**Hand-over note: vacuum lifter for upright glass**

I visited a lifting-gear supplier that sells by catalogue to glass shops and window makers. Their customers have two people carrying panes from rack to bench. They want an air-powered vacuum lifter that hangs from a chain hoist, so that one person can do it. They expect to sell 150 a year.

**The glass**
- Rated load is 75 kg. The common pane is 1,800 x 900 x 8 mm, about 32 kg.
- Panes go down to 800 mm wide, and strips down to 250 mm high. Long panes should be held at points at least 1,100 mm apart.
- Glass stands on racks that lean back 5°. A lifted pane must hang within 5° of that angle.
- The glass is clean and dry, in indoor workshops. The grip must leave no marks.

**The site**
- The hoist is rated 125 kg. It has 5 x 15 mm chain to EN 818-7 and 24 V control. The lifter, with all that hangs with it, may weigh 30 kg.
- Headroom is short: 950 mm at most from the last chain link to the grip line.
- Air is 6 bar, and the lifter may use up to 150 L/min.

**Use and safety**
- The operator steers by hand, turns the pane at least a quarter turn either way, and works the hoist from the same place.
- EN 13155 applies. It must hold twice the rated load, keep hold for five minutes after the air fails, and warn of lost vacuum or air even with the hoist's power off. No single accidental movement may drop the pane.
- A 300 N push on the handle must not bend it. A 300 N knock along the release control must not free the glass.

**Price**
- They aim to list it at about €4,500, so it should cost us no more than €1,900 to build.

The designer's answer:

### What 75 kg asks of the vacuum

The pane weighs 736 N. Upright glass is held by friction, which I take as 0.5 on dry glass. If the alarm sounds at 0.6 bar of vacuum, twice the load needs 2 × 736 / (0.5 × 60,000) = 0.049 m² of sealed area.

| Choice | Option | At the brief's limits | Result |
|---|---|---|---|
| Grip | One cup | Seals on 250 mm, so its lip is taller than a 250 mm strip | Out |
| | Four cups in two rows | 125 mm seals; two rows with lips need about 266 mm | Out |
| | Two cups in a row | 177 mm seals | Chosen |
| Reservoir | Separate 4 L tank | About 110 mm across and 450 mm long, plus brackets | Out: cost and mass |
| | Sealed crossbeam | Uses a tube that is needed anyway | Chosen |
| Arm | 50 x 50 x 3 tube | 44 mm inside; the ejector is 50 mm deep | Out |
| | Open channel | Takes the air line, reached from behind | Chosen |
| Grip valve | Solenoid | Depends on the hoist's power | Out |
| | Hand slide valve | Stays where it is put | Chosen |

The cup lips are 200 mm across and seal on 192 mm. At 0.6 bar the pair holds 2.4 times the load. It holds 2.2 times at 9° of lean, which is the rack's 5° plus 4° of swing.

### Holding on when the air stops

The beam is 60 x 60 x 2 mm stainless tube, closed by plates 1,366 mm apart: 56² × 1,366 = 4.3 L. A non-return valve parts it from the ejector. With about 0.5 L in cups and hoses, falling from 0.8 to 0.6 bar in five minutes allows a leak of 0.2 × 4.8 / 5 = 0.19 L/min.

The beam is 1,450 mm long over its caps. A cup at its outer stop, 645 mm out, loads it with 368 N. At the bolts that is 368 × 603 = 222 N·m, or 26 MPa.

A regulator holds the ejector at 5 bar. Its 1.5 mm jet then uses about 125 L/min (1.77 mm² × 6 bar absolute × 0.2 L/s).

### Keeping the rack's angle

The glass lies 99 mm behind the beam's axis. I estimate the lifter's own 21 kg to act 55 mm in front of it. The head plate therefore has three pin holes, 26 mm apart. The first, 10 mm in front of the axis, takes panes to 32 kg. The second takes the rest up to 75 kg, and the third is for thick insulating units.

At 75 kg the common centre of mass is (75 × 99 − 21 × 55) / 96 = 65 mm behind the axis, 49 mm from the second hole. About 720 mm below the pin, that is 4°. With the pin only 500 mm above the beam it would be about 6°, too much. The pin sits 741 mm up, which makes 855 mm from last link to grip line.

### Arm and beam clamp

The arm is a 3 mm channel, 55 wide and 65 deep. Its weakest section is at the side slots: 736 N × 180 mm = 132 N·m, about 30 MPa. Four M10 bolts clamp the beam between a saddle and a counterplate. They run through sleeves welded above and below the tube, because 12.5 kN per bolt (25 N·m / (0.2 × 10 mm)) would crush its 2 mm walls.

### Cups that slide by hand

Each cup hangs on a folded stainless slider with 0.6 mm of play. A quarter turn of a lever frees it. The lever's stud also carries the cup on rubber bushes, so the cup aligns itself to the glass. A steel spacer limits the squeeze to about 1 kN (estimate). Stops give 500 to 1,290 mm between centres.

### A valve that cannot be knocked open

A sleeve slides 14 mm on a fixed stem. One push gives suction, and a sprung 5 mm pin drops onto a step before suction begins, then into a groove. Release takes two movements: one pulls the pin, the other slides the sleeve. A 300 N knock bends the pin to 300 × 4.4 / 12.3 = 107 MPa and the bracket's ear to about 39 MPa.

### Alarm, handle and swivel

A 9 V lithium block powers the horn, beacon and green lamp. The alarm is meant to be quiet only when the valve stands at release, or when vacuum exceeds 0.6 bar and air exceeds 4 bar.

The handle is a 25 x 2 mm tube loop, 544 x 280 mm between centre lines, carrying a bought hoist pendant. With 300 N at a lower corner, the top bar sees about 130 MPa even if one side carries it all.

The lifter turns on a 51101 thrust bearing. It carries at most 97.5 kg, or 0.96 kN, against a static rating above 10 kN. Friction is far below 1 N·m, so a hand turns it.

### Making 150 a year

Of the pieces made for this lifter, only the seal needs a mould. The rest, but for the alarm board, come from sheet, tube and bar.

| Pieces | Material | Process | What it asks of the shape |
|---|---|---|---|
| Arm, foot, gussets, valve bracket | S235 | Laser, brake, weld, powder | Room for the punch inside the channel |
| Head | S355 | Laser, weld | Flat |
| Saddle, counterplate | S235, zinc | Laser | Flat |
| Beam, sliders, bosses | 304 | Saw, laser, brake, lathe, weld | Plain tube, single folds |
| Cup plates, carriers, distributor | 6061 | Lathe, mill | Straight drillings |
| Cup seals | NBR | Compression moulding | Parting line off the sealing face |
| Swivel parts | 42CrMo4, zinc | Lathe, mill | Round |
| Valve stem; sleeve and end nut | Brass C360; 6061 | Lathe | Bores from the ends |
| Handle | S235 | Tube bending, weld | One bend radius |
| Alarm box, pendant holder | 5052 | Laser, brake | Open corners |
| Alarm board | FR4 | Etched, populated | Flat |

Ejector, regulator, filters, gauge, switches, levers, pendant and fittings are bought.

### Lines, assembly and service

One spiral line brings air and eight control cores down round the chain. The air enters the arm near its top, and the cores plug into an M12 socket on its side. Three loose turns of hose behind the beam let each cup slide.

The arm and beam are welded first, and the beam is leak-tested. The air line goes into the arm as one unit, its filter element follows, and the beam is bolted on. Cups, valve, handle, alarm and swivel follow. The inlet filter's element comes out through the arm's open back, and the battery through the alarm's lid.

### Check against the brief

| Target | Verdict |
|---|---|
| 75 kg at twice the load | Not shown yet: 2.2 at 0.6 bar, where the vacuum switch closes; to keep 2 it must reopen above 0.54 bar, which its maker has to confirm; proof test to follow |
| Panes from 800 mm | Met: 700 mm over the lips, though the beam overhangs by 325 mm a side |
| Strips from 250 mm | Lips fit at 200 mm, but the strip must stand about 130 mm off the floor, as handle and lead hang below it. Open: the buyer must say if all racks and benches are that high; if not, handle and lead have to sit higher on the lifter |
| Grip spread 1,100 mm | Met: 1,290 mm |
| Within 5° of the rack | To be tested: about 4° estimated |
| No marks | To be tested with the pale NBR |
| 30 kg; 125 kg hoist | Estimated 22.5 kg, 97.5 kg loaded; to be weighed |
| Headroom 950 mm | Met: 855 mm |
| Air 150 L/min | Met: about 125 L/min |
| Quarter turn; hoist control | Met: half a turn each way; pendant on the handle |
| 5 x 15 chain, 24 V control | Met: pinned chain socket; 24 V pendant |
| EN 13155 as a whole | To be tested |
| Five-minute hold | To be tested against 0.19 L/min |
| Warning without hoist power | Open: it has its own battery, but the alarm board's circuit isn't in the model yet and has to be designed and tested |
| No accidental release | Met: two controls |
| 300 N on handle | To be tested: 130 MPa calculated |
| 300 N on release | Met by calculation: 107 MPa in the steel pin, and even S235 yields only at 235 MPa |
| €1,900 | Not costed: parts and labour at 150 a year have to be priced before release; served by the beam as tank, the hand valve, bought units and untooled sheet parts |

Both cups share one vacuum circuit, so a torn seal weakens both and can drop the pane. Before release the glass needs a second hold that does not depend on that circuit, tested with one seal cut. This need is missed: the model has no second hold. A separate circuit for each cup would not do. At 0.6 bar one cup carries 1.2 times the load, but its friction resists at most 869 N × 96 mm = 83 N·m of turning, and 75 kg centred 500 mm to its side brings 368 N·m. What has to be worked out is a support under the lower edge that also keeps the glass from tipping away. It must suit 250 mm strips as well as tall panes, go on before the glass leaves the rack, leave no marks, and weigh no more than the 7.5 kg still free within the 30 kg.

Weak spots still open:
- The operator must choose the right pin hole. In the first, 75 kg hangs (65 + 10) / 720, or 6°, off, which is too much, so the head must be marked with each hole's load. Empty in the second hole, the arm hangs about 6° off plumb.
- The stem's lock groove leaves a 1.25 mm wall, so its end nut gets only 5 N·m. Thread sealant must keep it from turning, which a trial has to prove.
- The green lamp's 2 mA empties the 1,200 mAh battery in 600 hours of holding. The board must sound the horn before the battery is too weak to.

design.py (build123d, millimetres) builds the pieces and their assembly, and ends with product, the parts list, where each made piece names the folder of its shop programs. Its other words: bodies: what moves as one, the first standing still; joins: how the copies of a body hold; joints: a tree, each at 0 in the pose drawn; after: joints that move first; holds_by: the pair that keeps a setting, or hand, or load; stops: copies that meet at the end of a range; cables: drawn only; order: each copy with the way it comes from, and how far; show: about six seconds of the product at work; stands: false if it is held, hung or bolted down; mounted: what a wall, door or bench holds; comes_out: pulls right out; prop: only held or worked on; hosted: borne by the machine named in part_of; bends: pressed aside as the other moves; part_of: the larger machine; carries: the load of its use; yearly: how many are made in a year; spec: the ratings, loads, sizes and flows of such a product; drives: what moves each axis; tools: tool points with their payload. Part 1 of 3:

FILE: design.py
"""Air-powered two-cup vacuum lifter for upright glass, rated 75 kg, hung from a chain hoist."""

import math
from collections import namedtuple
from functools import cache

from build123d import *


# ---------------------------------------------------------------- standards
Thread = namedtuple("Thread", "d pitch core clear")
M2, M3, M4, M5 = Thread(2, 0.4, 1.6, 2.4), Thread(3, 0.5, 2.5, 3.4), Thread(4, 0.7, 3.3, 4.5), Thread(5, 0.8, 4.2, 5.5)
M6, M8, M10 = Thread(6, 1, 5, 6.6), Thread(8, 1.25, 6.8, 9), Thread(10, 1.5, 8.5, 11)
M10_FINE, M16_FINE, M20_FINE = Thread(10, 1, 9, 10.5), Thread(16, 1, 15, 16.4), Thread(20, 1.5, 18.5, 20.5)
M12, M12_FINE, M16_GLAND = Thread(12, 1.75, 10.2, 13), Thread(12, 1, 11, 12.4), Thread(16, 1.5, 14.5, 16.4)
G14 = Thread(13.16, 1.337, 11.8, 13.6)  # G1/4 to ISO 228: the air and vacuum ports, but for the M5 sensing taps
PORT_TAP, PORT_DRILL, PORT_BORE = 12, 16, 8
G14_RELIEF_D, RELIEF_W, CLINCH_HOLE = 11, 2.5, 5.4
SPIRAL_D, SUPPLY_HOSE, MAIN_HOSE, CUP_HOSE, SENSE_TUBE = 12, 8, 10, 8, 4
CONTROL_CABLE, HOIST_LEAD, LEAD, WIRE = 7, 6, 4, 1.3
LARGE_GROMMET_D, SMALL_GROMMET_D = 14, 8
SIDES = (-1, 1)

# ---------------------------------------------------------------- pane and beam; the sealed beam is the 4 L vacuum reservoir
LEAN = 5  # the cups lean back as glass stands on a rack
PANE_W, PANE_H, PANE_T = 1800, 900, 8
BEAM_Z, BEAM_L, BEAM_W, BEAM_WALL, BEAM_R = 460, 1440, 60, 2, 4
CAP_T, CAP_PLUG = 5, 12
BULKHEAD_X, BULKHEAD_T, WELD_GAP = 683, 3, 0.25  # a plate that is let in is tacked against one wall
STOP_X, RIVET_NUT_D, RIVET_NUT_L = 695, 9, 13
BOSS_X, BOSS_D, BOSS_H, BOSS_HOLE = 18, 21, 20, 12
STUD_D, STUD_L = 10, 20  # inner slide stops
SPLITTER_W, SPLITTER_H, SPLITTER_T, SPLITTER_RUN = 48, 45, 25, 6  # the distributor
SPLITTER_SCREWS, SPLITTER_FEED, SENSE_TAP, SENSE_DRILL = [(-16, -13), (16, -13)], 7, 6, 14

# ---------------------------------------------------------------- sliders and cups
CUP_X, CUP_X_MIN = 500, 250
SLIDER_W, SLIDER_T, SLIDER_PLAY, SLIDER_NOSE = 90, 4, 0.6, 16
SLIDER_WEB, JAW_Z = -(BEAM_W + SLIDER_PLAY) / 2, -BEAM_W / 2 - SLIDER_PLAY - SLIDER_T
JAW_SLOPE = SLIDER_PLAY / (BEAM_W / 2 - BEAM_R - SLIDER_WEB)  # the tight lever springs the jaw up against the beam
CLAMP_Y, LEVER_L, LEVER_RISE, LEVER_STUD = 48, 75, 20, 80
SPACER_D, SPACER_WALL, SPACER_SHORT = 12, 1.5, 0.6  # the legs grip first, then land on the spacer at 1 kN, under half their yield
SPACER_L = BEAM_W - SPACER_SHORT
BUSH_D, BUSH_L, BUSH_FLANGE_D, BUSH_FLANGE_T = 18, 20, 30, 4
CARRIER_W, CARRIER_NOSE, CARRIER_FLANGE, CARRIER_FILLET = 84, 17.5, 10, 8
CARRIER_H = BEAM_W - 2 * BUSH_FLANGE_T
CUP_Y, CUP_H, LIP_D, LIP_LAND = 71, 24, 200, 0.8
CARRIER_BACK = CUP_Y - CLAMP_Y
CUP_SCREWS = [(x, y) for x in (-32, 32) for y in (-16, 16)]
CUP_TAP, CUP_DRILL, DOWEL_D, DOWEL_DEPTH, DOWEL_FIT, DOWEL_SLIP = 12, 15, 8, 8.5, 0.02, 0.07
PLATE_D, PLATE_T = 168, 12
HUB_D, HUB_TOP, RIM_GROOVE_Z, RIM_GROOVE_W, RIM_GROOVE_D = 84, 19, 3, 7, 165
CUP_PORT_R, SCREEN_D, SCREEN_T, SCREEN_SEAT = 60, 16, 0.6, 16.25
SEAL_RING_W, SEAL_RING_DEPTH, SEAL_HOLE_D = 9, 2, 6  # a ring channel over the port, so the seal may sit at any angle
SEAL_WEB, TREAD_RADII, TREAD_W, CHANNELS, CHANNEL_W = 5, (45.5, 52, 68, 76), 4, 6, 5
LIP_PROUD, SEAL_UNDERSIZE = 2, 0.98  # the lip meets the glass before the tread; the seal is stretched on

# ---------------------------------------------------------------- arm; y from its front face, z from the beam's axis
ARM_Y, ARM_T, ARM_TOP = -102, 3, 672
ARM_W, ARM_DEPTH = 55, 65  # 50 x 70 would close round the brake's punch
ARM_TOE, ARM_HEEL = -44, -56
WINDOW_Z, FRONT_WINDOW, SIDE_WINDOW = 601, (64, 22), (50, 34)
SLOT_Z0, SLOT_Z1, SLOT_W = 100, 312, 26
HOSE_ENTRY_Z, CLIP_HOLE, CLIP_REACH = 657, 5, 10
HOSE_CLIPS, CABLE_CLIPS = [(52, z) for z in (625, 578, 152)], [(18, 70), (40, 365), (48, 470), (15, 385)]
CABLE_ENTRY, SOCKET_AT, ANCHOR_AT, ANCHOR_REACH, ANCHOR_RISE = (27, 25), (48, 540), (40, 648), 12, 4.5
RATING_Z, RATING_W, RATING_H, RATING_T, RATING_PITCH = 254, 32, 200, 1, 188
ARM_CAP_T, BACK_PLATE_T, BACK_PLATE_H = 8, 4, 55
FOOT_W, FOOT_H, FOOT_T, COUNTER_T = 120, 106, 8, 6
BOLT_SLEEVE_D = 16  # welded to the beam, they locate it and take the bolts' 25 N m off its thin walls
FOOT_BOLTS = [(x, s * (BEAM_W + BOLT_SLEEVE_D) / 2) for x in (-42, 42) for s in SIDES]
SADDLE_W, SADDLE_H, SADDLE_T, SADDLE_CORNER = 210, 140, 3, (33, 56)
FOOT_FACE = BEAM_W / 2 + SADDLE_T + FOOT_T
GUSSET_X, GUSSET_T, GUSSET_Z0, GUSSET_Z1 = 15, 4, -40, 73

# ---------------------------------------------------------------- head, swivel, chain and spiral hose; z from the load pin
HANG_Y, PIN_Z = -10, 1201
HEAD_T, HEAD_NOSE, HEAD_HOLES, HEAD_PITCH, HEAD_HOLE_D = 10, 17, 3, 26, 12.5
HEAD_BROW, HEAD_TAIL, INLET_AT = (-88, -20), -115, (-64, -39)
UNION_HEX, UNION_THREAD, KINK_GUARD = 18, 19, (50, 105)
HOSE_SEAT, SHEATH_END, BRANCH_REACH, BRANCH_Z = 36, 54, 13, 62
PIN_D, PIN_PLAY, PIN_HEAD_D, PIN_HEAD_T, PIN_L = 12, 0.06, 18, 4, 36
FORK_D, FORK_FLATS, FORK_GAP, FORK_Z0, FORK_ROOT, FORK_Z1 = 34, 26, 11, -15, 21, 34
WASHERS = {6: (12, 6.4, 1.6), 8: (16, 8.4, 1.6), 12: (24, 13, 2.5)}  # ISO 7089
SPLIT_PIN_D, END_PLAY = 3.2, 0.4  # ISO 1234; the load pin is not tightened, and leaves the fork unbent
SPLIT_PIN_Z = FORK_FLATS + WASHERS[PIN_D][2] + END_PLAY + SPLIT_PIN_D / 2
NECK_D, NECK_TOP, SHANK_D, SHANK_THREAD, SHANK_RUN_OUT = 24, 64, 11.96, 16, 3
HOUSING_D, HOUSING_Z, HOUSING_H = 44, 65, 57
HOUSING_FLOOR, HOUSING_HOLE, HOUSING_SEAT, HOUSING_BORE = 6, 12.2, 26.02, 30
THRUST_BORE, THRUST_D, THRUST_H = 12, 26, 9  # thrust ball bearing 51101 to ISO 104
SHANK_TOP = HOUSING_Z + HOUSING_FLOOR + THRUST_H
CASTLE_AF, CASTLE_BODY, CASTLE_H, CASTLE_CROWN, CASTLE_SLOT = 18, 10, 15, 16, 3.5  # DIN 935 M12
NUT_PIN_D, NUT_PIN_L, NUT_PIN_Z = 3, 18, SHANK_TOP + CASTLE_BODY + CASTLE_SLOT / 2  # ISO 8752
SIGHT_HOLE = 6  # the nut's pin is driven and inspected through it, and the bearing greased
SOCKET_H, SOCKET_PLAY, SOCKET_CUP_D, SOCKET_CUP, SOCKET_SLOT = 24, 0.08, 19, 10, (18, 6)  # takes 5 x 15 chain to EN 818-7
CHAIN_PIN_D, CHAIN_PIN_L, CHAIN_PIN_HOLE, CHAIN_PIN_DROP = 6, 50, 6.1, 16  # ISO 2341 B
CHAIN_SPLIT_D, CHAIN_SPLIT_Z = 1.6, CHAIN_PIN_L - 3.2
CHAIN_WIRE, CHAIN_PITCH, CHAIN_INSIDE, CHAIN_LINKS = 5, 15, 6.2, 54
COIL_R, COIL_PITCH, COIL_TURNS, COIL_Z = 85, 45.5, 18, 36
COIL_TAIL = [(172, -24, -22), (150, 35, 9), (75, 80, 27)]
GUIDE_Z, GUIDE_W, GUIDE_H = 2070, 30, 40  # where the chain leaves the hoist

# ---------------------------------------------------------------- handle and pendant
HANDLE_Y, HANDLE_Z, HANDLE_LEAN = -194, 517, 13
HANDLE_W, HANDLE_H, HANDLE_D, HANDLE_WALL, HANDLE_R = 544, 280, 25, 2, 50
MUFF_D, MUFF_WALL, MUFF_L = 33.7, 4, 110
PAD_W, PAD_H, PAD_T, SEAT_T, PAD_SCREWS = 124, 32, 10, 8, (-49, -31, 31, 49)
SEAT_BACK = MUFF_D / 2 + PAD_T + SEAT_T
HOLDER_X, HOLDER_W, HOLDER_T, HOLDER_TOP, HOLDER_SCREW_X = -146, 118, 2, 12, 40
HOLDER_FLANGE, HOLDER_FLANGE_SPAN, HOLDER_LIP = 14, (-256, -18), 25
BOW_NUT_D, BOW_NUT_L, HOLDER_SLOT = 7, 11, 9  # the slots take up the bender's scatter
HOLDER_BOTTOM = HANDLE_D / 2 - HANDLE_H
PENDANT_DROP, PENDANT_W, PENDANT_Y0, PENDANT_Y1, PENDANT_R = 142, 80, -70, 64, 6
PENDANT_SPLIT, PENDANT_H, PENDANT_BROW, PENDANT_CAP, PENDANT_CHIN, PENDANT_PORT_Z = 30, 40, 10, 16, (20, 12), 17
BUTTONS = [(x, y) for y in (41, 13, -15) for x in (-16.5, 16.5)]  # down, up; alarm test, start; trolley left, right
BUTTON_D, BUTTON_SEAT, PANEL_Y, PANEL_W, PANEL_H = 16, 6, -62, 32, 10
BODY_INSERTS, GUARD_INSERTS, INSERT_L = [(0, -40), (0, 35)], [(-34, -92), (34, -92)], 8
GUARD_W, GUARD_Y0, GUARD_H, GUARD_FLOOR, STOP_Y, COLLAR_D, LEAD_X, LEAD_SLEEVE = 87, -114, 42, 28, -96, 44, 18, 6

# ---------------------------------------------------------------- bought ejector and its air line; z from its underside, on the jet's axis
EJECTOR_W, EJECTOR_Y0, EJECTOR_Y1, EJECTOR_H = 25, -38, 12, 80
EJECTOR_Y, EJECTOR_Z, CHECK_Y, SUCTION_Z, JET_D = 46, 272, -26, 46, 1.5
EJECTOR_SCREWS, EJECTOR_TAP = [(-30, 60), (-14, 60)], 11
REGULATOR_H, KNOB_Z, KNOB_HOLE, SILENCER_L, CHECK_L, AIR_FILTER_L = 48, 26, 22, 55, 26, 40
AIR_CAP_Y, AIR_CAP_Z, AIR_CAP_THREAD, AIR_CAP_HEX = 20, 14, 8, 6  # the filter's cap stands clear in the arm's open back
ELEMENT_D, ELEMENT_BORE, ELEMENT_L, ELEMENT_SEAT = 8, 6, 14, -19
COCK_H, COCK_NECK, COCK_LEVER_L, COCK_LEVER_T = 42, 21, 23, 6  # the lever swings 2 behind the edges of the arm

# ---------------------------------------------------------------- slide valve, gauge and filter; z along the stem from the bracket
VALVE_X, VALVE_Y, VALVE_Z, VALVE_TRAVEL = 28, -140, 562, 14
BRACKET_T, BRACKET_L, BRACKET_Y0, BRACKET_Y1, BRACKET_EAR = 5, 108, -17, 36, 17  # thick enough for 300 N on the sleeve
BRACKET_DROP = VALVE_Z - BEAM_Z - GUSSET_Z1
SLEEVE_D, SLEEVE_RIM_D, SLEEVE_RIM, SLEEVE_L, SLEEVE_NECK_D, SLEEVE_NECK = 43, 46, 12, 80, 36, 10
SLEEVE_BORE, STEM_PLAY, GALLERY_D, GALLERY = 22, 0.08, 25, (14, 29)
SEAL_ZS, SEAL_GROOVE_D, SEAL_GROOVE_W = (6, 11, 32), 26.1, 3.15  # 22 x 2.5 O-rings squeezed 16 %; they stop short of the lock groove
MAGNET_BORE, MAGNET_D, MAGNET_T = 34, 42, 4
REED_R, REED_ENDS, REED_ENTRY_X = 28, (-10, 40), -9  # its contact lies beside the magnet when the sleeve stands at release
COLLAR_AF, COLLAR_L, STEM_THREADS, END_NUT_AF, END_NUT_L = 25, 16, (16, 12), 30, 22
STEM_END = COLLAR_L + SLEEVE_L + VALVE_TRAVEL
STEM_BORE, CUP_PORTS_Z, TANK_PORTS_Z, CROSS_D, CROSS_HOLES = 7, 31, 44, 2, 6  # ports narrower than the O-ring's cord
LOCK_Z, LOCK_PIN, LOCK_STROKE, LOCK_THREAD, LOCK_GROOVE_D, LOCK_GROOVE_W, LOCK_CHAMFER = 51, 5, 6.5, 10, 9.5, 5.4, 0.6
CATCH_D, CATCH_TRAVEL, CATCH_BREAK = 17.5, 6.5, 0.3  # suction ends 4.3 from home and venting begins at 8.7: the pin drops on to this step between them
TEE_X, TEE_RUN, TEE_BRANCH, GAUGE_RISE, GAUGE_D = -26, 22, 24, 60, 68
DIAL_TICKS, DIAL_SWEEP = 11, 270
FILTER_X, FILTER_RUN, FILTER_D = -128, 35, 54
EXTENSION_L = VALVE_X - BRACKET_T - TEE_X - TEE_RUN
NIPPLE_L, NIPPLE_D = TEE_X - TEE_RUN - FILTER_X - FILTER_RUN, 16

# ---------------------------------------------------------------- alarm box; y up, z toward the operator
BOX_Z, BOX_W, BOX_H, BOX_T, BOX_R, LID_T = 461, 150, 135, 2, 2, 2
LID_SCREWS = [(x, y) for x in (-64, 64) for y in (-56.5, 56.5)]
PILLAR_L, PILLAR_AF, PILLAR_TAP, CORNER_GAP = 70, 8, 12, 0.3
BOX_DEPTH = BOX_T + PILLAR_L
BOX_SCREWS = [(x, y) for x in (-11, 11) for y in (-52, 52)]
DUCT_Y, DUCT_HOLE, DUCT_BORE, STANDOFF_D, STANDOFF_L = 34, 16, 12.5, 4.2, 10
BEACON_X, BEACON_D, BEACON_H, DRAWER_X, DRAWER_CUT, DRAWER_DEPTH = 29, 78, 34, -42, (25, 56), 35
DRAWER_SCREWS = [Pos(0, s * 24, 5) for s in SIDES]
LAMP_AT, LAMP_HOLE, LAMP_DEPTH, LAMP_PITCH = (DRAWER_X, 47), 5, 10, 2.5
CELL_T, CELL_L, CELL_W, CELL_POLE, CELL_POLE_PITCH, CELL_Z = 17.5, 48.5, 26.5, 2.5, 12.7, -15.75  # IEC 6LR61
CELL_POLES = [CELL_Z + s * CELL_POLE_PITCH / 2 for s in SIDES]
HORN_X, HORN_Z, HORN_HOLE = 36, 45, 22
SWITCH_X, SWITCH_Y, SWITCH_EAR = 45, 32, 18
PCB_T, PCB_HOLE = 1.6, 3.2
ALARM_BOARD_Y, ALARM_BOARD_W, ALARM_BOARD_H = -17, 100, 50
ALARM_BOARD_SCREWS = [(x, y) for x in (-45, 45) for y in (-20, 20)]
Series = namedtuple("Series", "name pitch ends depth header mated")
JST_XH, JST_PH = Series("XH", 2.5, 4.9, 5.8, 7, 10), Series("PH", 2, 3.9, 4.5, 6, 8)
# Series and pole count key each lead; only the outer poles are wired, so a narrow plug in a wide header makes no circuit
PLUG_KINDS = {"Supply plug": (JST_XH, 3), "Board plug": (JST_XH, 2), "Input plug": (JST_PH, 2), "Lead plug": (JST_PH, 3), "Ready plug": (JST_PH, 4)}
Plug = namedtuple("Plug", "piece copy at")
ALARM_PLUGS = {"battery": Plug("Supply plug", 1, (-33, -19)), "reed": Plug("Lead plug", 1, (-6, 19)),
               "vacuum": Plug("Input plug", 1, (34, 19)), "pressure": Plug("Input plug", 2, (-34, 19)),
               "test": Plug("Lead plug", 2, (6, 19)), "beacon": Plug("Board plug", 1, (10, -19)),
               "horn": Plug("Board plug", 2, (34, -19)), "lamp": Plug("Ready plug", 1, (-20, 19))}

# ================================================================ features that the pieces share
HERE = Location()
RIGHT, LEFT, BACK, FRONT, UP, DOWN = (1, 0, 0), (-1, 0, 0), (0, 1, 0), (0, -1, 0), (0, 0, 1), (0, 0, -1)


def facing(point, out, side=None):
    """A place on a face, with z pointing out of it and x toward side."""
    return Plane(point, x_dir=side or (BACK if out[0] else RIGHT), z_dir=out).location


def half_section(points):
    with BuildSketch(Plane.XZ) as half:
        Polygon(*dict.fromkeys(points), align=None)
    return half.sketch


def turned(points, at=HERE, mode=Mode.ADD):
    revolve(at * half_section(points), Axis.Z.located(at), mode=mode)


def shaft(d, z0, z1, lead=(0, 0), at=HERE):
    """A cylinder, with a chamfer at either end."""
    r, (a, b) = d / 2, lead
    turned([(0, z0), (r - a, z0), (r, z0 + a), (r, z1 - b), (r - b, z1), (0, z1)], at)


def bore(d, z0, z1, lead=(0, 0), at=HERE):
    """A flat-ended hole, with a lead-in at either end."""
    r, (a, b) = d / 2, lead
    turned([(0, z0), (r + a, z0), (r, z0 + a), (r, z1 - b), (r + b, z1), (0, z1)], at, Mode.SUBTRACT)


def drill_point(d):
    return d / 2 / math.tan(math.radians(59))


def drilled(d, depth, at):
    turned([(0, 0), (d / 2, 0), (d / 2, -depth), (0, -depth - drill_point(d))], at, Mode.SUBTRACT)


def tapped(thread, depth, drill_depth, at):
    drilled(thread.core, drill_depth, at)
    bore(thread.d, -depth, 0, at=at)


def reamed(d, fit, depth, at):
    drilled(d - 0.2, depth + 1, at)
    bore(d + fit, -depth, 0, (0, 0.4), at)


def hexagon(af, z0, z1, at=HERE, mode=Mode.ADD):
    with BuildSketch(Plane(at).offset(z0)) as flats:
        RegularPolygon(af / 2, 6, major_radius=False)
    extrude(flats.sketch, z1 - z0, mode=mode)


def block(x, y, z, radius=0, mode=Mode.ADD):
    """A block between limits, with round corners about z; a single number is a centred width."""
    (x0, x1), (y0, y1), (z0, z1) = [s if isinstance(s, tuple) else (-s / 2, s / 2) for s in (x, y, z)]
    with BuildSketch(Plane(((x0 + x1) / 2, (y0 + y1) / 2, z0))) as plan:
        Rectangle(x1 - x0, y1 - y0)
        if radius:
            fillet(plan.vertices(), radius)
    extrude(plan.sketch, z1 - z0, mode=mode)


def channel(plane, width, legs, t):
    """A folded U with its web's outside on y = 0; the inside radius is one thickness."""
    with BuildSketch(plane) as folded:
        with Locations((0, legs)):
            RectangleRounded(width, 2 * legs, 2 * t)
            RectangleRounded(width - 2 * t, 2 * (legs - t), t, mode=Mode.SUBTRACT)
            Rectangle(2 * width, 2 * legs, align=(Align.CENTER, Align.MIN), mode=Mode.SUBTRACT)
    return folded.sketch


def tangent(point, centre, r, hand):
    """Where a line from the point touches the circle."""
    dx, dy = point[0] - centre[0], point[1] - centre[1]
    angle = math.atan2(dy, dx) + hand * math.acos(r / math.hypot(dx, dy))
    return centre[0] + r * math.cos(angle), centre[1] + r * math.sin(angle)


def spot(frame, x=0, y=0, z=0):
    return (frame * Pos(x, y, z)).position


def way(frame, direction=UP):
    return (spot(frame, *direction) - frame.position).normalized()


def straight_mouth(tube):
    return Pos(0, 0, tube + 12)


def elbow_mouth(tube):
    return facing((4 * tube, 0, tube + 7), RIGHT)


# ================================================================ where things sit
FLIP = Rot(180, 0, 0)
BEAM = Pos(0, 0, BEAM_Z) * Rot(-LEAN, 0, 0)
PANE_BACK = CUP_Y + CUP_H + PANE_T
PANE = BEAM * facing((0, PANE_BACK, PANE_H / 2 - spot(BEAM, 0, PANE_BACK).Z / math.cos(math.radians(LEAN))), FRONT)
SLIDERS = [BEAM * Pos(s * CUP_X, 0, 0) for s in SIDES]
CLAMPS = [slider * Pos(0, CLAMP_Y, 0) for slider in SLIDERS]
JAW = Pos(0, SLIDER_WEB, JAW_Z + SLIDER_T) * Rot(math.degrees(JAW_SLOPE), 0, 0) * Pos(0, -SLIDER_WEB, -SLIDER_T)
CUPS = [slider * facing((0, CUP_Y, 0), BACK) for slider in SLIDERS]
CUP_ELBOWS = [cup * facing((0, CUP_PORT_R, 0), DOWN, (-s, 0, 0)) for cup, s in zip(CUPS, SIDES)]
BEAM_PORTS = [Pos(-BOSS_X, 0, BEAM_W / 2), Pos(BOSS_X, 0, BEAM_W / 2), facing((0, 0, -BEAM_W / 2), DOWN)]
TANK_IN, TANK_OUT, DRAIN = [BEAM * port * Pos(0, 0, BOSS_H) for port in BEAM_PORTS]
BEAM_STOPS = [facing((s * STOP_X, -BEAM_W / 2, 0), FRONT) for s in SIDES]

ARM = Pos(0, ARM_Y, BEAM_Z)
HEAD = Pos(0, HANG_Y, PIN_Z)
HOUSING = HEAD * Pos(0, 0, HOUSING_Z)
LAST_LINK = HOUSING * Pos(0, 0, HOUSING_H - CHAIN_PIN_DROP)
CHAIN_PIN = LAST_LINK * facing((-HOUSING_D / 2, 0, 0), RIGHT)
LOAD_PIN = HEAD * facing((-FORK_FLATS / 2, 0, 0), RIGHT)
INLET = HEAD * facing((-HEAD_T / 2, *INLET_AT), LEFT, FRONT)
INLET_ELBOW = INLET * Pos(0, 0, UNION_HEX)
COUPLING = INLET * Pos(0, 0, -UNION_THREAD) * FLIP
BRANCH = facing((-BRANCH_REACH, 0, BRANCH_Z), DOWN)
GUIDE = Pos(0, HANG_Y, GUIDE_Z)

HANDLE = Pos(0, HANDLE_Y, HANDLE_Z) * Rot(-HANDLE_LEAN, 0, 0)
HOLDER = HANDLE * facing((HOLDER_X, -HANDLE_D / 2 - HOLDER_T, 0), FRONT)
HOLDER_SCREWS = [place for s in SIDES for place in (
    Pos(s * HOLDER_SCREW_X, 0, 0), facing((s * HOLDER_SCREW_X, HOLDER_BOTTOM + HOLDER_T, -HOLDER_T - HANDLE_D / 2), BACK))]
BOW_HOLES = [HANDLE.inverse() * HOLDER * place * Pos(0, 0, -HOLDER_T) for place in HOLDER_SCREWS]
BOW_ACCESS = [hole * facing((0, 0, -HANDLE_D), DOWN) for hole in BOW_HOLES[1::2]]  # the bottom bar is drilled through from below
PENDANT = HOLDER * Pos(0, -PENDANT_DROP, 0)
PENDANT_PORT = facing((0, PENDANT_Y1, PENDANT_PORT_Z), BACK)
LEAD_PORT = facing((LEAD_X, GUARD_Y0, PENDANT_PORT_Z), FRONT)

EJECTOR = ARM * Pos(ARM_T + (EJECTOR_W - ARM_W) / 2, EJECTOR_Y, EJECTOR_Z)
EJECTOR_PORTS = [Pos(0, 0, EJECTOR_H), FLIP, Pos(0, CHECK_Y, 0) * FLIP]
REGULATOR, EXHAUST, CHECK = [EJECTOR * port for port in EJECTOR_PORTS]
EJECTOR_MOUNTS = [facing((-EJECTOR_W / 2, y, z), LEFT) for y, z in EJECTOR_SCREWS]
REGULATOR_TAP = facing((0, -12, KNOB_Z), FRONT)
AIR_FILTER = REGULATOR * Pos(0, 0, REGULATOR_H)
AIR_FILTER_PORT = facing((0, AIR_CAP_Y, AIR_CAP_Z), BACK)
COCK = AIR_FILTER * Pos(0, 0, AIR_FILTER_L)
COCK_STEM = facing((0, COCK_NECK, COCK_H / 2), BACK, UP)
AIR_IN = COCK * Pos(0, 0, COCK_H)
SUCTION = CHECK * Pos(0, 0, CHECK_L)

SPLITTER = BEAM * facing((0, BEAM_W / 2 + COUNTER_T, 0), BACK, LEFT)
SPLITTER_OUTS = [facing((-s * SPLITTER_W / 2, SPLITTER_RUN, SPLITTER_T / 2), (-s, 0, 0)) for s in SIDES]
SPLITTER_IN = facing((0, -SPLITTER_H / 2, SPLITTER_T / 2), FRONT)
SPLITTER_SENSE = facing((0, SPLITTER_H / 2, SPLITTER_T / 2), BACK)

VALVE = facing((VALVE_X, VALVE_Y, VALVE_Z), RIGHT)
SLEEVE = VALVE * Pos(0, 0, COLLAR_L)
LOCK_PORT = facing((SLEEVE_D / 2, 0, LOCK_Z), RIGHT)
VALVE_ELBOW = VALVE * Pos(0, 0, STEM_END + END_NUT_L) * Rot(0, 0, 50)
REED = VALVE * Pos(REED_R, 0, 0)
TEE = Pos(TEE_X, VALVE_Y, VALVE_Z)
GAUGE = TEE * facing((0, 0, TEE_BRANCH + GAUGE_RISE), FRONT)
FILTER = facing((FILTER_X, VALVE_Y, VALVE_Z), FRONT)
FILTER_ELBOW = facing((FILTER_X - FILTER_RUN, VALVE_Y, VALVE_Z), LEFT, DOWN)

BOX = ARM * facing((0, 0, BOX_Z), FRONT)
LID_FACE = BOX * Pos(0, 0, BOX_DEPTH + LID_T)
ALARM_BOARD = BOX * Pos(0, ALARM_BOARD_Y, STANDOFF_L + PCB_T)
PLUG_SEATS = {lead: ALARM_BOARD * Pos(*plug.at) for lead, plug in ALARM_PLUGS.items()}
SWITCH_SCREWS = [(s * SWITCH_X, SWITCH_Y + t * SWITCH_EAR) for s in SIDES for t in SIDES]
STANDOFFS = [(x, y + ALARM_BOARD_Y) for x, y in ALARM_BOARD_SCREWS] + SWITCH_SCREWS
HORN_PORT = facing((HORN_X, -BOX_H / 2, HORN_Z), FRONT)

HOSE_ENTRY = facing((0, 0, HOSE_ENTRY_Z), FRONT)
CABLE_PORT = facing((-ARM_W / 2, *CABLE_ENTRY), LEFT)
REED_PORT = facing((REED_ENTRY_X, 0, VALVE_Z - BEAM_Z), FRONT)
HOIST_PORT = facing((ARM_W / 2, *SOCKET_AT), RIGHT)
HOIST_PLUG_MOUTH = facing((0, 26, 26), BACK)
ANCHOR = facing((ARM_W / 2, *ANCHOR_AT), RIGHT)
ANCHOR_EYE = facing((-ANCHOR_REACH, 0, ANCHOR_RISE), BACK)
RATING_SCREWS = [(0, RATING_Z + s * RATING_PITCH / 2) for s in SIDES]
BOX_NUTS = [facing((x, ARM_T, BOX_Z + y), BACK) for x, y in BOX_SCREWS]
CLIPS = [facing((s * (ARM_W / 2 - ARM_T), y, z), (-s, 0, 0)) for s, places in zip(SIDES, (HOSE_CLIPS, CABLE_CLIPS)) for y, z in places]


# ================================================================ arm weldment
@cache
def make_arm():
    with BuildPart() as arm:
        extrude(channel(Plane.XY.offset(ARM_HEEL), ARM_W, ARM_DEPTH, ARM_T), ARM_TOP - ARM_HEEL)
        split(bisect_by=Plane(ARM.inverse() * BEAM * facing((0, -FOOT_FACE, 0), FRONT)))
        with BuildSketch(Plane.YZ):
            Polygon((0, ARM_TOE), (0, ARM_HEEL), (20, ARM_HEEL), (12, ARM_TOE), align=None)
            with Locations((ARM_DEPTH / 2, WINDOW_Z)):
                SlotOverall(*SIDE_WINDOW, rotation=90)
            with Locations((ARM_DEPTH / 2, (SLOT_Z0 + SLOT_Z1) / 2)):
                SlotOverall(SLOT_Z1 - SLOT_Z0, SLOT_W, rotation=90)
        extrude(amount=ARM_W, both=True, mode=Mode.SUBTRACT)
        with BuildSketch(Plane.XZ):
            with Locations((0, WINDOW_Z)):
                SlotOverall(*FRONT_WINDOW, rotation=90)
            with Locations((0, BOX_Z + DUCT_Y)):
                Circle(DUCT_HOLE / 2)
        extrude(amount=-ARM_T, mode=Mode.SUBTRACT)
        with BuildSketch(Plane.YZ.offset(-ARM_W / 2)):
            with Locations((EJECTOR_Y, EJECTOR_Z + EJECTOR_H + KNOB_Z)):
                Circle(KNOB_HOLE / 2)
            with Locations([(EJECTOR_Y + y, EJECTOR_Z + z) for y, z in EJECTOR_SCREWS]):
                Circle(M5.clear / 2)
        extrude(amount=ARM_T, mode=Mode.SUBTRACT)
        for d, port in ((LARGE_GROMMET_D, HOSE_ENTRY), (M16_GLAND.clear, CABLE_PORT), (SMALL_GROMMET_D, REED_PORT), (M16_FINE.clear, HOIST_PORT)):
            bore(d, -ARM_T, 0, at=port)
        bore(M4.d, -ARM_T, 0, at=ANCHOR)
        for clip in CLIPS:
            bore(CLIP_HOLE, -ARM_T, 0, at=clip)
        for nut in BOX_NUTS:
            bore(CLINCH_HOLE, -ARM_T, 0, at=nut)
        for x, z in RATING_SCREWS:
            bore(M3.d, -ARM_T, 0, at=facing((x, 0, z), FRONT))
    return arm.part


def holed_plate(w, h, t, radius, *holes):
    """A flat plate with round corners; holes are (diameter, places)."""
    with BuildPart() as plate:
        with BuildSketch():
            RectangleRounded(w, h, radius)
            for d, places in holes:
                with Locations(places):
                    Circle(d / 2, mode=Mode.SUBTRACT)
        extrude(amount=t)
    return plate.part


def make_arm_cap():
    return holed_plate(ARM_W, ARM_DEPTH, ARM_CAP_T, ARM_T)


def make_back_plate():
    return holed_plate(ARM_W - 2 * (ARM_T + WELD_GAP), BACK_PLATE_H, BACK_PLATE_T, 1)


def make_head():
    """The first hole takes panes to 32 kg, the second all others to 75 kg: the arm hangs within 4 degrees of plumb loaded, and 6 empty.
    The third is for thick insulating units, whose weight lies further out."""
    corner = spot(HEAD.inverse() * ARM, 0, ARM_DEPTH, ARM_TOP + ARM_CAP_T)
    nose, tail = ((HEAD_HOLES - 1) * HEAD_PITCH, 0), (corner.Y + 6, HEAD_TAIL)
    with BuildPart() as head:
        with BuildSketch() as outline:
            with BuildLine():
                edge = Polyline(tangent(tail, nose, HEAD_NOSE, 1), tail, (corner.Y, HEAD_TAIL), (corner.Y, corner.Z),
                                (HEAD_BROW[0], corner.Z), HEAD_BROW, (corner.Y, HEAD_NOSE), (nose[0], HEAD_NOSE))
                ThreePointArc(edge @ 1, (nose[0] + HEAD_NOSE, 0), edge @ 0)
            make_face()
            fillet([v for v in outline.vertices() if v.X < 0 and v.Y >= HEAD_BROW[1]], 20)
            with Locations([(k * HEAD_PITCH, 0) for k in range(HEAD_HOLES)]):
                Circle(HEAD_HOLE_D / 2, mode=Mode.SUBTRACT)
            with Locations(INLET_AT):
                Circle(M20_FINE.clear / 2, mode=Mode.SUBTRACT)
        extrude(amount=HEAD_T, dir=UP)
    return head.part


def make_foot():
    return holed_plate(FOOT_W, FOOT_H, FOOT_T, 12, (M10.clear, FOOT_BOLTS))


@cache
def make_gusset():
    seat = ARM.inverse() * HANDLE * Pos(0, SEAT_BACK, -PAD_H / 2)
    chin = (seat.position.Y, seat.position.Z)
    brow = (chin[0] + (GUSSET_Z1 - chin[1]) * math.tan(math.radians(HANDLE_LEAN)), GUSSET_Z1)
    with BuildPart() as gusset:
        with BuildSketch():
            Polygon((0, GUSSET_Z0), (0, GUSSET_Z1), brow, chin, (-GUSSET_T, GUSSET_Z0), align=None)
        extrude(amount=GUSSET_T)
    return gusset.part


def make_handle_seat():
    return holed_plate(PAD_W, PAD_H, SEAT_T, 6, (M8.clear, [(x, 0) for x in PAD_SCREWS]))


def make_valve_bracket():
    """The tall ear carries the slide valve; the low one cradles the pipe to the filter."""
    ear = facing((BRACKET_L / 2, 0, BRACKET_DROP), RIGHT)
    with BuildPart() as bracket:
        extrude(channel(Plane.XZ.offset(-BRACKET_Y1), BRACKET_L, BRACKET_DROP + BRACKET_EAR, BRACKET_T), BRACKET_Y1 - BRACKET_Y0)
        block((-BRACKET_L, 0), BRACKET_L, (BRACKET_DROP, 2 * BRACKET_DROP), mode=Mode.SUBTRACT)
        fillet(bracket.edges().filter_by(Axis.X).group_by(Axis.Z)[-1], 10)
        bore(G14.clear, -BRACKET_T, 0, at=ear)
        bore(M6.d, -BRACKET_T, 0, at=ear * Pos(REED_R, 0, 0))
        bore(NIPPLE_D + 0.6, -BRACKET_L, BRACKET_T - BRACKET_L, at=ear)
    return bracket.part


def make_rating_plate():
    return holed_plate(RATING_W, RATING_H, RATING_T, 2, (M3.clear, [(x, z - RATING_Z) for x, z in RATING_SCREWS]))


# ================================================================ beam
def make_beam():
    with BuildPart() as beam:
        with BuildSketch(Plane.YZ):
            RectangleRounded(BEAM_W, BEAM_W, BEAM_R)
            offset(amount=-BEAM_WALL, mode=Mode.SUBTRACT)
        extrude(amount=BEAM_L / 2, both=True)
        for port in BEAM_PORTS:
            bore(BOSS_HOLE, -BEAM_WALL, 0, at=port)
        for stop in BEAM_STOPS:
            bore(RIVET_NUT_D, -BEAM_WALL, 0, at=stop)
    return beam.part


@cache
def make_bulkhead():
    side = BEAM_W - 2 * (BEAM_WALL + WELD_GAP)
    return holed_plate(side, side, BULKHEAD_T, BEAM_R - BEAM_WALL)


@cache
def make_port_boss():
    with BuildPart() as boss:
        shaft(BOSS_D, 0, BOSS_H, (0, 1))
        shaft(BOSS_HOLE - 0.2, -BEAM_WALL, 0, (0.4, 0))
        bore(PORT_BORE, -BEAM_WALL, BOSS_H)
        tapped(G14, PORT_TAP, PORT_DRILL, Pos(0, 0, BOSS_H))
    return boss.part


@cache
def make_bolt_sleeve():
    return ring(BOLT_SLEEVE_D, M10.clear, BEAM_W)


def make_saddle():
    (x, z), (dx, dz) = (SADDLE_W / 2, SADDLE_H / 2), SADDLE_CORNER
    half = [(x - dx, -z), (x, dz - z), (x, z - dz), (x - dx, z)]
    with BuildPart() as saddle:
        with BuildSketch() as outline:
            Polygon(*half, *[(-u, -v) for u, v in half], align=None)
            fillet(outline.vertices(), 15)
            with Locations(FOOT_BOLTS):
                Circle(M10.clear / 2, mode=Mode.SUBTRACT)
        extrude(amount=SADDLE_T)
    return saddle.part


def make_counterplate():
    return holed_plate(FOOT_W, FOOT_H, COUNTER_T, 12, (M10.clear, FOOT_BOLTS), (M5.d, SPLITTER_SCREWS))


def make_distributor():
    with BuildPart() as distributor:
        block(SPLITTER_W, SPLITTER_H, (0, SPLITTER_T))
        for port in (*SPLITTER_OUTS, SPLITTER_IN):
            tapped(G14, PORT_TAP, PORT_DRILL, port)
        bore(PORT_BORE, -SPLITTER_W, 0, at=SPLITTER_OUTS[0])
        drilled(SPLITTER_FEED, SPLITTER_H / 2 + SPLITTER_RUN, SPLITTER_IN)
        tapped(M5, SENSE_TAP, SENSE_DRILL, SPLITTER_SENSE)
        with Locations(SPLITTER_SCREWS):
            Hole(M5.clear / 2)
    return distributor.part


# ================================================================ sliders and cups
def slider_plan(front):
    shoulder, nose = (SLIDER_W / 2, BEAM_W / 2), (0, CLAMP_Y)
    half = [(SLIDER_W / 2, front), shoulder, tangent(shoulder, nose, SLIDER_NOSE, 1)]
    with BuildSketch() as plan:
        with BuildLine():
            edge = Polyline(*[(-x, y) for x, y in reversed(half)], *half)
            ThreePointArc(edge @ 1, (0, CLAMP_Y + SLIDER_NOSE), edge @ 0)
        make_face()
        with Locations(nose):
            Circle(M8.clear / 2, mode=Mode.SUBTRACT)
    return plan.sketch


@cache
def make_slider():
    """Lies on the beam's top and front; the lever draws it and its welded jaw together."""
    corner = (SLIDER_WEB - SLIDER_T, BEAM_W / 2 + SLIDER_T)
    with BuildPart() as slider:
        with BuildSketch(Plane.YZ):
            with Locations((corner[0] + BEAM_W, corner[1] - BEAM_W)):
                RectangleRounded(2 * BEAM_W, 2 * BEAM_W, 2 * SLIDER_T)
            offset(amount=-SLIDER_T, mode=Mode.SUBTRACT)
        extrude(amount=SLIDER_W, both=True)
        extrude(Pos(0, 0, JAW_Z) * slider_plan(-BEAM_W), 2 * BEAM_W, dir=UP, mode=Mode.INTERSECT)
    return slider.part


@cache
def make_slider_jaw():
    with BuildPart() as jaw:
        extrude(slider_plan(SLIDER_WEB), SLIDER_T, dir=UP)
    return jaw.part


def ring(d, inside, length):
    with BuildPart() as tube:
        with BuildSketch():
            Circle(d / 2)
            Circle(inside / 2, mode=Mode.SUBTRACT)
        extrude(amount=length)
    return tube.part


@cache
def make_spacer():
    return ring(SPACER_D, SPACER_D - 2 * SPACER_WALL, SPACER_L)


@cache
def make_cup_carrier():
    root = CARRIER_BACK - CARRIER_FLANGE
    with BuildPart() as carrier:
        with BuildSketch() as plan:
            Circle(CARRIER_NOSE)
            Rectangle(2 * CARRIER_NOSE, CARRIER_BACK, align=(Align.CENTER, Align.MIN))
            with Locations((0, root)):
                Rectangle(CARRIER_W, CARRIER_FLANGE, align=(Align.CENTER, Align.MIN))
            fillet(plan.vertices().filter_by_position(Axis.Y, root - 1, root + 1).sort_by(Axis.X)[1:3], CARRIER_FILLET)
            fillet([v for v in plan.vertices() if abs(v.X) > CARRIER_W / 2 - 1], 2)
        extrude(amount=CARRIER_H / 2, both=True)
        bore(BUSH_D, -CARRIER_H / 2, CARRIER_H / 2, (0.5, 0.5))
        back = facing((0, CARRIER_BACK, 0), BACK)
        for x, y in CUP_SCREWS:
            bore(M6.clear, -CARRIER_FLANGE, 0, at=back * Pos(x, y, 0))
        reamed(DOWEL_D, DOWEL_SLIP, DOWEL_DEPTH, back)
    return carrier.part


@cache
def make_cup_plate():
    """z runs from the back toward the glass. The hub takes the seal's shear load."""
    back = facing((0, 0, 0), DOWN)
    with BuildPart() as plate:
        shaft(PLATE_D, 0, RIM_GROOVE_Z, (1, 0))
        shaft(RIM_GROOVE_D, RIM_GROOVE_Z, PLATE_T)
        shaft(PLATE_D, RIM_GROOVE_Z + RIM_GROOVE_W, PLATE_T, (0, 1))
        shaft(HUB_D, PLATE_T, HUB_TOP, (0, 1))
        for x, y in CUP_SCREWS:
            tapped(M6, CUP_TAP, CUP_DRILL, back * Pos(x, y, 0))
        reamed(DOWEL_D, -DOWEL_FIT, DOWEL_DEPTH, back)
        bore(G14.d, 0, PLATE_T, at=Pos(0, CUP_PORT_R, 0))
        bore(SCREEN_SEAT, PLATE_T - SCREEN_T, PLATE_T, at=Pos(0, CUP_PORT_R, 0))
    return plate.part


@cache
def make_cup_seal():
    """As moulded: a bead for the rim groove, a lip, and a drained tread that the vacuum draws onto the glass."""
    rim, lip, floor, bead, tread = PLATE_D / 2, LIP_D / 2, PLATE_T + SEAL_WEB, RIM_GROOVE_Z + RIM_GROOVE_W, CUP_H - LIP_PROUD
    eye, skirt, nib = [round(d * SEAL_UNDERSIZE) / 2 for d in (HUB_D, PLATE_D, RIM_GROOVE_D)]
    with BuildPart() as seal:
        turned([(eye, PLATE_T), (skirt - 1, PLATE_T), (skirt, PLATE_T - 1), (skirt, bead), (nib, bead),
                (nib, RIM_GROOVE_Z), (rim + 3, RIM_GROOVE_Z), (rim + 5, RIM_GROOVE_Z + 2), (rim + 6, PLATE_T + 1),
                (lip, CUP_H - LIP_LAND), (lip, CUP_H), (lip - 4, CUP_H), (rim + 3, floor), (eye, floor)])
        for r in TREAD_RADII:
            turned([(r - TREAD_W / 2 - 0.5, floor), (r + TREAD_W / 2 + 0.5, floor), (r + TREAD_W / 2, tread), (r - TREAD_W / 2, tread)])
        with BuildSketch(Plane.XY.offset(floor)):
            with PolarLocations(CUP_PORT_R, CHANNELS, start_angle=90):
                Rectangle(rim - HUB_D / 2, CHANNEL_W)
        extrude(amount=CUP_H, mode=Mode.SUBTRACT)
        with BuildSketch(Plane.XY.offset(PLATE_T)):
            Circle(CUP_PORT_R + SEAL_RING_W / 2)
            Circle(CUP_PORT_R - SEAL_RING_W / 2, mode=Mode.SUBTRACT)
        extrude(amount=SEAL_RING_DEPTH, mode=Mode.SUBTRACT)
        with PolarLocations(CUP_PORT_R, CHANNELS, start_angle=90):
            Hole(SEAL_HOLE_D / 2)
    return seal.part


# ================================================================ swivel
def make_clevis():
    """It hangs on a castle nut that only sets the end play; a pin through nut and shank locks it."""
    with BuildPart() as clevis:
        shaft(FORK_D, FORK_Z0, FORK_Z1, (2, (FORK_D - NECK_D) / 2))
        shaft(NECK_D, FORK_Z1, NECK_TOP, (0, 1))
        shaft(SHANK_D, NECK_TOP, SHANK_TOP + SHANK_THREAD, (0, 1))
        bore(NUT_PIN_D, -SHANK_D, SHANK_D, at=facing((0, 0, NUT_PIN_Z), RIGHT))
        with BuildSketch(Plane.XY.offset(FORK_Z0)):
            Rectangle(FORK_GAP, 2 * FORK_D)
            with GridLocations(FORK_FLATS + FORK_D, 0, 2, 1):
                Rectangle(FORK_D, FORK_D)
        extrude(amount=FORK_ROOT - FORK_Z0, mode=Mode.SUBTRACT)
        bore(PIN_D, -FORK_FLATS, 0, (0, 0.5), facing((-FORK_FLATS / 2, 0, 0), LEFT))
    return clevis.part


def make_load_pin():
    with BuildPart() as pin:
        shaft(PIN_HEAD_D, -PIN_HEAD_T, 0, (1, 0))
        shaft(PIN_D - PIN_PLAY, 0, PIN_L, (0, 1.5))
        bore(SPLIT_PIN_D, -PIN_D, PIN_D, at=facing((0, 0, SPLIT_PIN_Z), BACK))
    return pin.part


def make_swivel_housing():
    with BuildPart() as housing:
        shaft(HOUSING_D, 0, HOUSING_H, (1.5, 1.5))
        bore(HOUSING_HOLE, 0, HOUSING_FLOOR, (0.5, 0))
        bore(HOUSING_SEAT, HOUSING_FLOOR, HOUSING_H - SOCKET_H, (0, 0.5))
        bore(HOUSING_BORE, HOUSING_H - SOCKET_H, HOUSING_H, (0, 0.5))
        bore(CHAIN_PIN_HOLE, -HOUSING_D, HOUSING_D, at=facing((0, 0, HOUSING_H - CHAIN_PIN_DROP), RIGHT))
        bore(SIGHT_HOLE, -HOUSING_D, HOUSING_D, at=facing((0, 0, NUT_PIN_Z - HOUSING_Z), RIGHT))
    return housing.part


def make_chain_socket():
    """Fills the housing round the last link, so that the chain pin is sheared and not bent."""
    with BuildPart() as socket:
        shaft(HOUSING_BORE - SOCKET_PLAY, 0, SOCKET_H, (0.5, 0.5))
        bore(SOCKET_CUP_D, SOCKET_H - SOCKET_CUP, SOCKET_H, (0, 1))
        with BuildSketch():
            SlotOverall(*SOCKET_SLOT, rotation=90)
        extrude(amount=SOCKET_H, mode=Mode.SUBTRACT)
        bore(CHAIN_PIN_HOLE, -HOUSING_D, HOUSING_D, at=facing((0, 0, SOCKET_H - CHAIN_PIN_DROP), RIGHT))
    return socket.part


# ================================================================ handle and pendant holder
def handle_bow(side, holes=()):
    with BuildPart() as bow:
        with BuildLine(Plane.XZ):
            FilletPolyline((0, 0), (side * HANDLE_W / 2, 0), (side * HANDLE_W / 2, -HANDLE_H), (0, -HANDLE_H), radius=HANDLE_R)
        with BuildSketch(Plane.YZ):
            Circle(HANDLE_D / 2)
            Circle(HANDLE_D / 2 - HANDLE_WALL, mode=Mode.SUBTRACT)
        sweep()
        for hole in holes:
            bore(BOW_NUT_D, -HANDLE_D / 2, 1, at=hole)
    return bow.part


def make_left_bow():
    return handle_bow(-1, BOW_HOLES + BOW_ACCESS)


def make_right_bow():
    return handle_bow(1)


def make_handle_muff():
    return ring(MUFF_D, MUFF_D - 2 * MUFF_WALL, MUFF_L)


def make_handle_pad():
    return holed_plate(PAD_W, PAD_H, PAD_T, 6, (M8.d, [(x, 0) for x in PAD_SCREWS]))


def make_pendant_holder():
    """Its face lies on z = 0, with y = 0 at the top bar; the lip rests on the bottom bar."""
    face_w, (y0, y1) = HOLDER_W - 6 * HOLDER_T, HOLDER_FLANGE_SPAN
    with BuildPart() as holder:
        extrude(channel(Plane((0, 0, 0), x_dir=FRONT, z_dir=RIGHT), -2 * HOLDER_BOTTOM, HOLDER_LIP, HOLDER_T), face_w / 2, both=True)
        split(bisect_by=Plane.XZ.offset(-HOLDER_TOP))
        fillet(holder.edges().filter_by(Axis.Z).group_by(Axis.Y)[-1], 5)
        extrude(channel(Plane((0, y0, 0), x_dir=RIGHT, z_dir=BACK), HOLDER_W, HOLDER_FLANGE, HOLDER_T), y1 - y0)
        fillet(holder.edges().filter_by(Axis.X).filter_by_position(Axis.Z, -HOLDER_FLANGE - 1, 1 - HOLDER_FLANGE), 4)
        with BuildSketch(*[Plane(screw) for screw in HOLDER_SCREWS[::2]]):
            SlotOverall(HOLDER_SLOT, M5.clear, rotation=90)
        extrude(amount=-HOLDER_T, mode=Mode.SUBTRACT)
        for screw in HOLDER_SCREWS[1::2]:
            bore(M5.clear, -HOLDER_T, 0, at=screw)
        with Locations([(x, y - PENDANT_DROP) for x, y in BODY_INSERTS + GUARD_INSERTS]):
            Hole(M4.clear / 2)
    return holder.part


# ================================================================ slide valve
def make_valve_stem():
    """Two blind bores, cups and reservoir, each open through a ring of cross holes.
    The lock rides on the barrel at release, so one hand pushes the sleeve home; it drops on to the catch before suction begins, then into the groove,
    whose wall it overlaps squarely by two thirds of its diameter."""
    start, end = -STEM_THREADS[0], STEM_END + STEM_THREADS[1]
    with BuildPart() as stem:
        shaft(G14.d, start, -RELIEF_W, (1, 0))
        shaft(G14_RELIEF_D, -RELIEF_W, STEM_END + RELIEF_W)
        hexagon(COLLAR_AF, 0, COLLAR_L)
        shaft(SLEEVE_BORE - STEM_PLAY, COLLAR_L, STEM_END, (0, 1.5))
        shaft(G14.d, STEM_END + RELIEF_W, end, (0, 1))
        home, barrel = Pos(0, 0, COLLAR_L + LOCK_Z), (SLEEVE_BORE - STEM_PLAY) / 2
        rim, edge = barrel - LOCK_CHAMFER, barrel - CATCH_BREAK
        near, far, catch = -LOCK_GROOVE_W / 2, LOCK_GROOVE_W / 2, LOCK_PIN / 2 + CATCH_TRAVEL
        turned([(rim + 1, near - 1), (rim, near), (LOCK_GROOVE_D / 2, near), (LOCK_GROOVE_D / 2, far), (CATCH_D / 2, far),
                (CATCH_D / 2, catch), (edge, catch), (edge + 1, catch + 1)], home, Mode.SUBTRACT)
        drilled(STEM_BORE, CUP_PORTS_Z + CROSS_D - start, facing((0, 0, start), DOWN))
        drilled(STEM_BORE, end - TANK_PORTS_Z + CROSS_D, Pos(0, 0, end))
        for z in (CUP_PORTS_Z, TANK_PORTS_Z):
            for k in range(CROSS_HOLES):
                bore(CROSS_D, 2, SLEEVE_BORE, at=Rot(0, 0, k * 360 / CROSS_HOLES) * facing((0, 0, z), RIGHT))
    return stem.part

def make_valve_sleeve():
    """Against the collar its gallery joins cups and reservoir; midway two O-rings shut the cups in; against the end nut it vents them."""
    shoulder = SLEEVE_L - SLEEVE_NECK
    flare = (SLEEVE_RIM_D - SLEEVE_D) / 2
    with BuildPart() as sleeve:
        shaft(MAGNET_BORE - 0.1, 0, MAGNET_T, (0.5, 0))
        shaft(SLEEVE_RIM_D, MAGNET_T, MAGNET_T + SLEEVE_RIM, (flare, 0))
        shaft(SLEEVE_D, MAGNET_T + SLEEVE_RIM, shoulder - SLEEVE_RIM)
        shaft(SLEEVE_RIM_D, shoulder - SLEEVE_RIM, shoulder, (0, 3))
        shaft(SLEEVE_NECK_D, shoulder, SLEEVE_L, (0, 1))
        bore(SLEEVE_BORE, 0, SLEEVE_L, (2, 1))
        bore(GALLERY_D, *GALLERY)
        for z in SEAL_ZS:
            bore(SEAL_GROOVE_D, z - SEAL_GROOVE_W / 2, z + SEAL_GROOVE_W / 2)
        bore(M10_FINE.d, -SLEEVE_D / 2, 1, at=LOCK_PORT)
    return sleeve.part


def make_end_nut():
    with BuildPart() as nut:
        hexagon(END_NUT_AF, 0, END_NUT_L)
        turned([(END_NUT_AF / 2 - 3, END_NUT_L), (END_NUT_AF / 2 + 3, END_NUT_L), (END_NUT_AF / 2 + 3, END_NUT_L - 6)], mode=Mode.SUBTRACT)
        bore(G14.d, 0, END_NUT_L)
    return nut.part


# ================================================================ alarm box
def make_alarm_box():
    """A folded tray for dry indoor use; its walls meet corner to corner, with a relief at the floor."""
    with BuildPart() as box:
        for plane, across, along in ((Plane.XZ, BOX_W, BOX_H), (Plane.YZ, BOX_H, BOX_W)):
            extrude(channel(plane, across, BOX_DEPTH, BOX_T), along / 2 - 2.5 * BOX_T, both=True)
            with BuildSketch(plane):
                with Locations([(s * (across - BOX_T) / 2, BOX_DEPTH) for s in SIDES]):
                    Rectangle(BOX_T, BOX_DEPTH - 2.5 * BOX_T, align=(Align.CENTER, Align.MAX))
            extrude(amount=along / 2 - BOX_T - CORNER_GAP, both=True)
        with Locations(BOX_SCREWS + LID_SCREWS):
            Hole(M4.clear / 2)
        with Locations(STANDOFFS):
            Hole(STANDOFF_D / 2)
        with Locations((0, DUCT_Y)):
            Hole(DUCT_HOLE / 2)
        bore(HORN_HOLE + 0.4, -BOX_T, 0, at=HORN_PORT)
    return box.part


def make_alarm_lid():
    with BuildPart() as lid:
        with BuildSketch():
            RectangleRounded(BOX_W, BOX_H, BOX_R)
            with Locations(LID_SCREWS):
                Circle(M4.clear / 2, mode=Mode.SUBTRACT)
            with Locations((BEACON_X, 0)):
                Circle(M20_FINE.clear / 2, mode=Mode.SUBTRACT)
            with Locations((DRAWER_X, 0)):
                Rectangle(*DRAWER_CUT, mode=Mode.SUBTRACT)
            with Locations(LAMP_AT):
                Circle(LAMP_HOLE / 2, mode=Mode.SUBTRACT)
        extrude(amount=-LID_T)
    return lid.part


def make_alarm_board():
    return holed_plate(ALARM_BOARD_W, ALARM_BOARD_H, PCB_T, 3, (PCB_HOLE, ALARM_BOARD_SCREWS))


# ================================================================ standard parts, to their catalogue sizes
@cache
def make_cap_screw(d, length):
    head, key = {5: (8.5, 4), 6: (10, 5), 8: (13, 6)}[d]
    with BuildPart() as screw:
        shaft(d, -length, 0, (0.6, 0))
        shaft(head, 0, d, (0, d / 10))
        hexagon(key, d / 2, d, mode=Mode.SUBTRACT)
    return screw.part


@cache
def make_button_screw(d, length):
    r, high, key = 0.95 * d, 0.55 * d, {3: 2, 4: 2.5, 5: 3}[d]
    with BuildPart() as screw:
        with BuildSketch(Plane.XZ):
            with BuildLine():
                edge = Polyline((0.4 * d, high), (0, high), (0, 0), (r, 0), (r, 0.3))
                RadiusArc(edge @ 0, edge @ 1, 1.2 * d)
            make_face()
        revolve(axis=Axis.Z)
        shaft(d, -length, 0, (d / 10, 0))
        hexagon(key, high / 3, high, mode=Mode.SUBTRACT)
    return screw.part


@cache
def make_hex_bolt(d, length, af, head):
    with BuildPart() as bolt:
        shaft(d, -length, 0, (0.6, 0))
        hexagon(af, 0, head)
    return bolt.part


@cache
def make_nut(d, af, high, collar=0):
    with BuildPart() as nut:
        hexagon(af, 0, high)
        if collar:
            shaft(af - 1, high, high + collar, (0, 1))
        bore(d, 0, high + collar)
    return nut.part


@cache
def make_washer(d):
    return ring(*WASHERS[d])


def make_castle_nut():
    with BuildPart() as nut:
        hexagon(CASTLE_AF, 0, CASTLE_BODY)
        shaft(CASTLE_CROWN, CASTLE_BODY, CASTLE_H, (0, 0.5))
        with BuildSketch(Plane.XY.offset(CASTLE_BODY)):
            with PolarLocations(0, 3, angular_range=180):
                Rectangle(CASTLE_AF, CASTLE_SLOT)
        extrude(amount=CASTLE_H, mode=Mode.SUBTRACT)
        bore(M12.d, 0, CASTLE_H)
    return nut.part


def make_nut_pin():
    with BuildPart() as pin:
        shaft(NUT_PIN_D, -NUT_PIN_L / 2, NUT_PIN_L / 2, (0.2, 0.2))
        bore(NUT_PIN_D - 1.2, -NUT_PIN_L / 2, NUT_PIN_L / 2)
        block(0.4, (0, NUT_PIN_D), NUT_PIN_L, mode=Mode.SUBTRACT)
    return pin.part


def make_chain_pin():
    with BuildPart() as pin:
        shaft(10, -2, 0, (0.5, 0))
        shaft(CHAIN_PIN_D, 0, CHAIN_PIN_L, (0, 1))
        bore(CHAIN_SPLIT_D, -CHAIN_PIN_D, CHAIN_PIN_D, at=facing((0, 0, CHAIN_SPLIT_Z), BACK))
    return pin.part


def make_split_pin(d, grip):
    """As fitted, with its legs spread; it lies along y through a pin of diameter grip."""
    wire, reach = 0.45 * d, grip / 2 + 0.3
    with BuildPart() as pin:
        with BuildSketch():
            Rectangle(1.6 * wire, 2 * reach + wire)
            with Locations((0, reach + 0.9 * d)):
                Circle(0.9 * d)
                Circle(0.9 * d - wire, mode=Mode.SUBTRACT)
            with Locations((0, -reach - wire / 2)):
                SlotOverall(4 * d, wire)
        extrude(amount=wire / 2, both=True)
    return pin.part


@cache
def make_dowel(d, length, lead=0.6):
    with BuildPart() as dowel:
        shaft(d, 0, length, (lead, 0.6))
    return dowel.part


@cache
def make_rivet_nut(thread, d, length):
    with BuildPart() as nut:
        shaft(d, -length, 0, (0.5, 0))
        bore(thread.d, -length, 0)
    return nut.part


@cache
def make_o_ring(inside, cord):
    with BuildPart() as o_ring:
        Torus((inside + cord) / 2, cord / 2)
    return o_ring.part


@cache
def make_clinch_nut():
    with BuildPart() as nut:
        shaft(CLINCH_HOLE, -0.9, 0)
        shaft(7.9, 0, 2)
        bore(M4.d, -0.9, 2)
    return nut.part


def make_gland():
    with BuildPart() as gland:
        shaft(M16_GLAND.d, -8, 0)
        hexagon(19, 0, 3.5)
        turned([(0, 3.5), (7.6, 3.5), (7.6, 5.5), (10.6, 5.5), (10.6, 19), (7.6, 25), (0, 25)])
        bore(CONTROL_CABLE + 1, -8, 25)
    return gland.part


@cache
def make_standoff():
    return ring(STANDOFF_D, M3.d, STANDOFF_L)
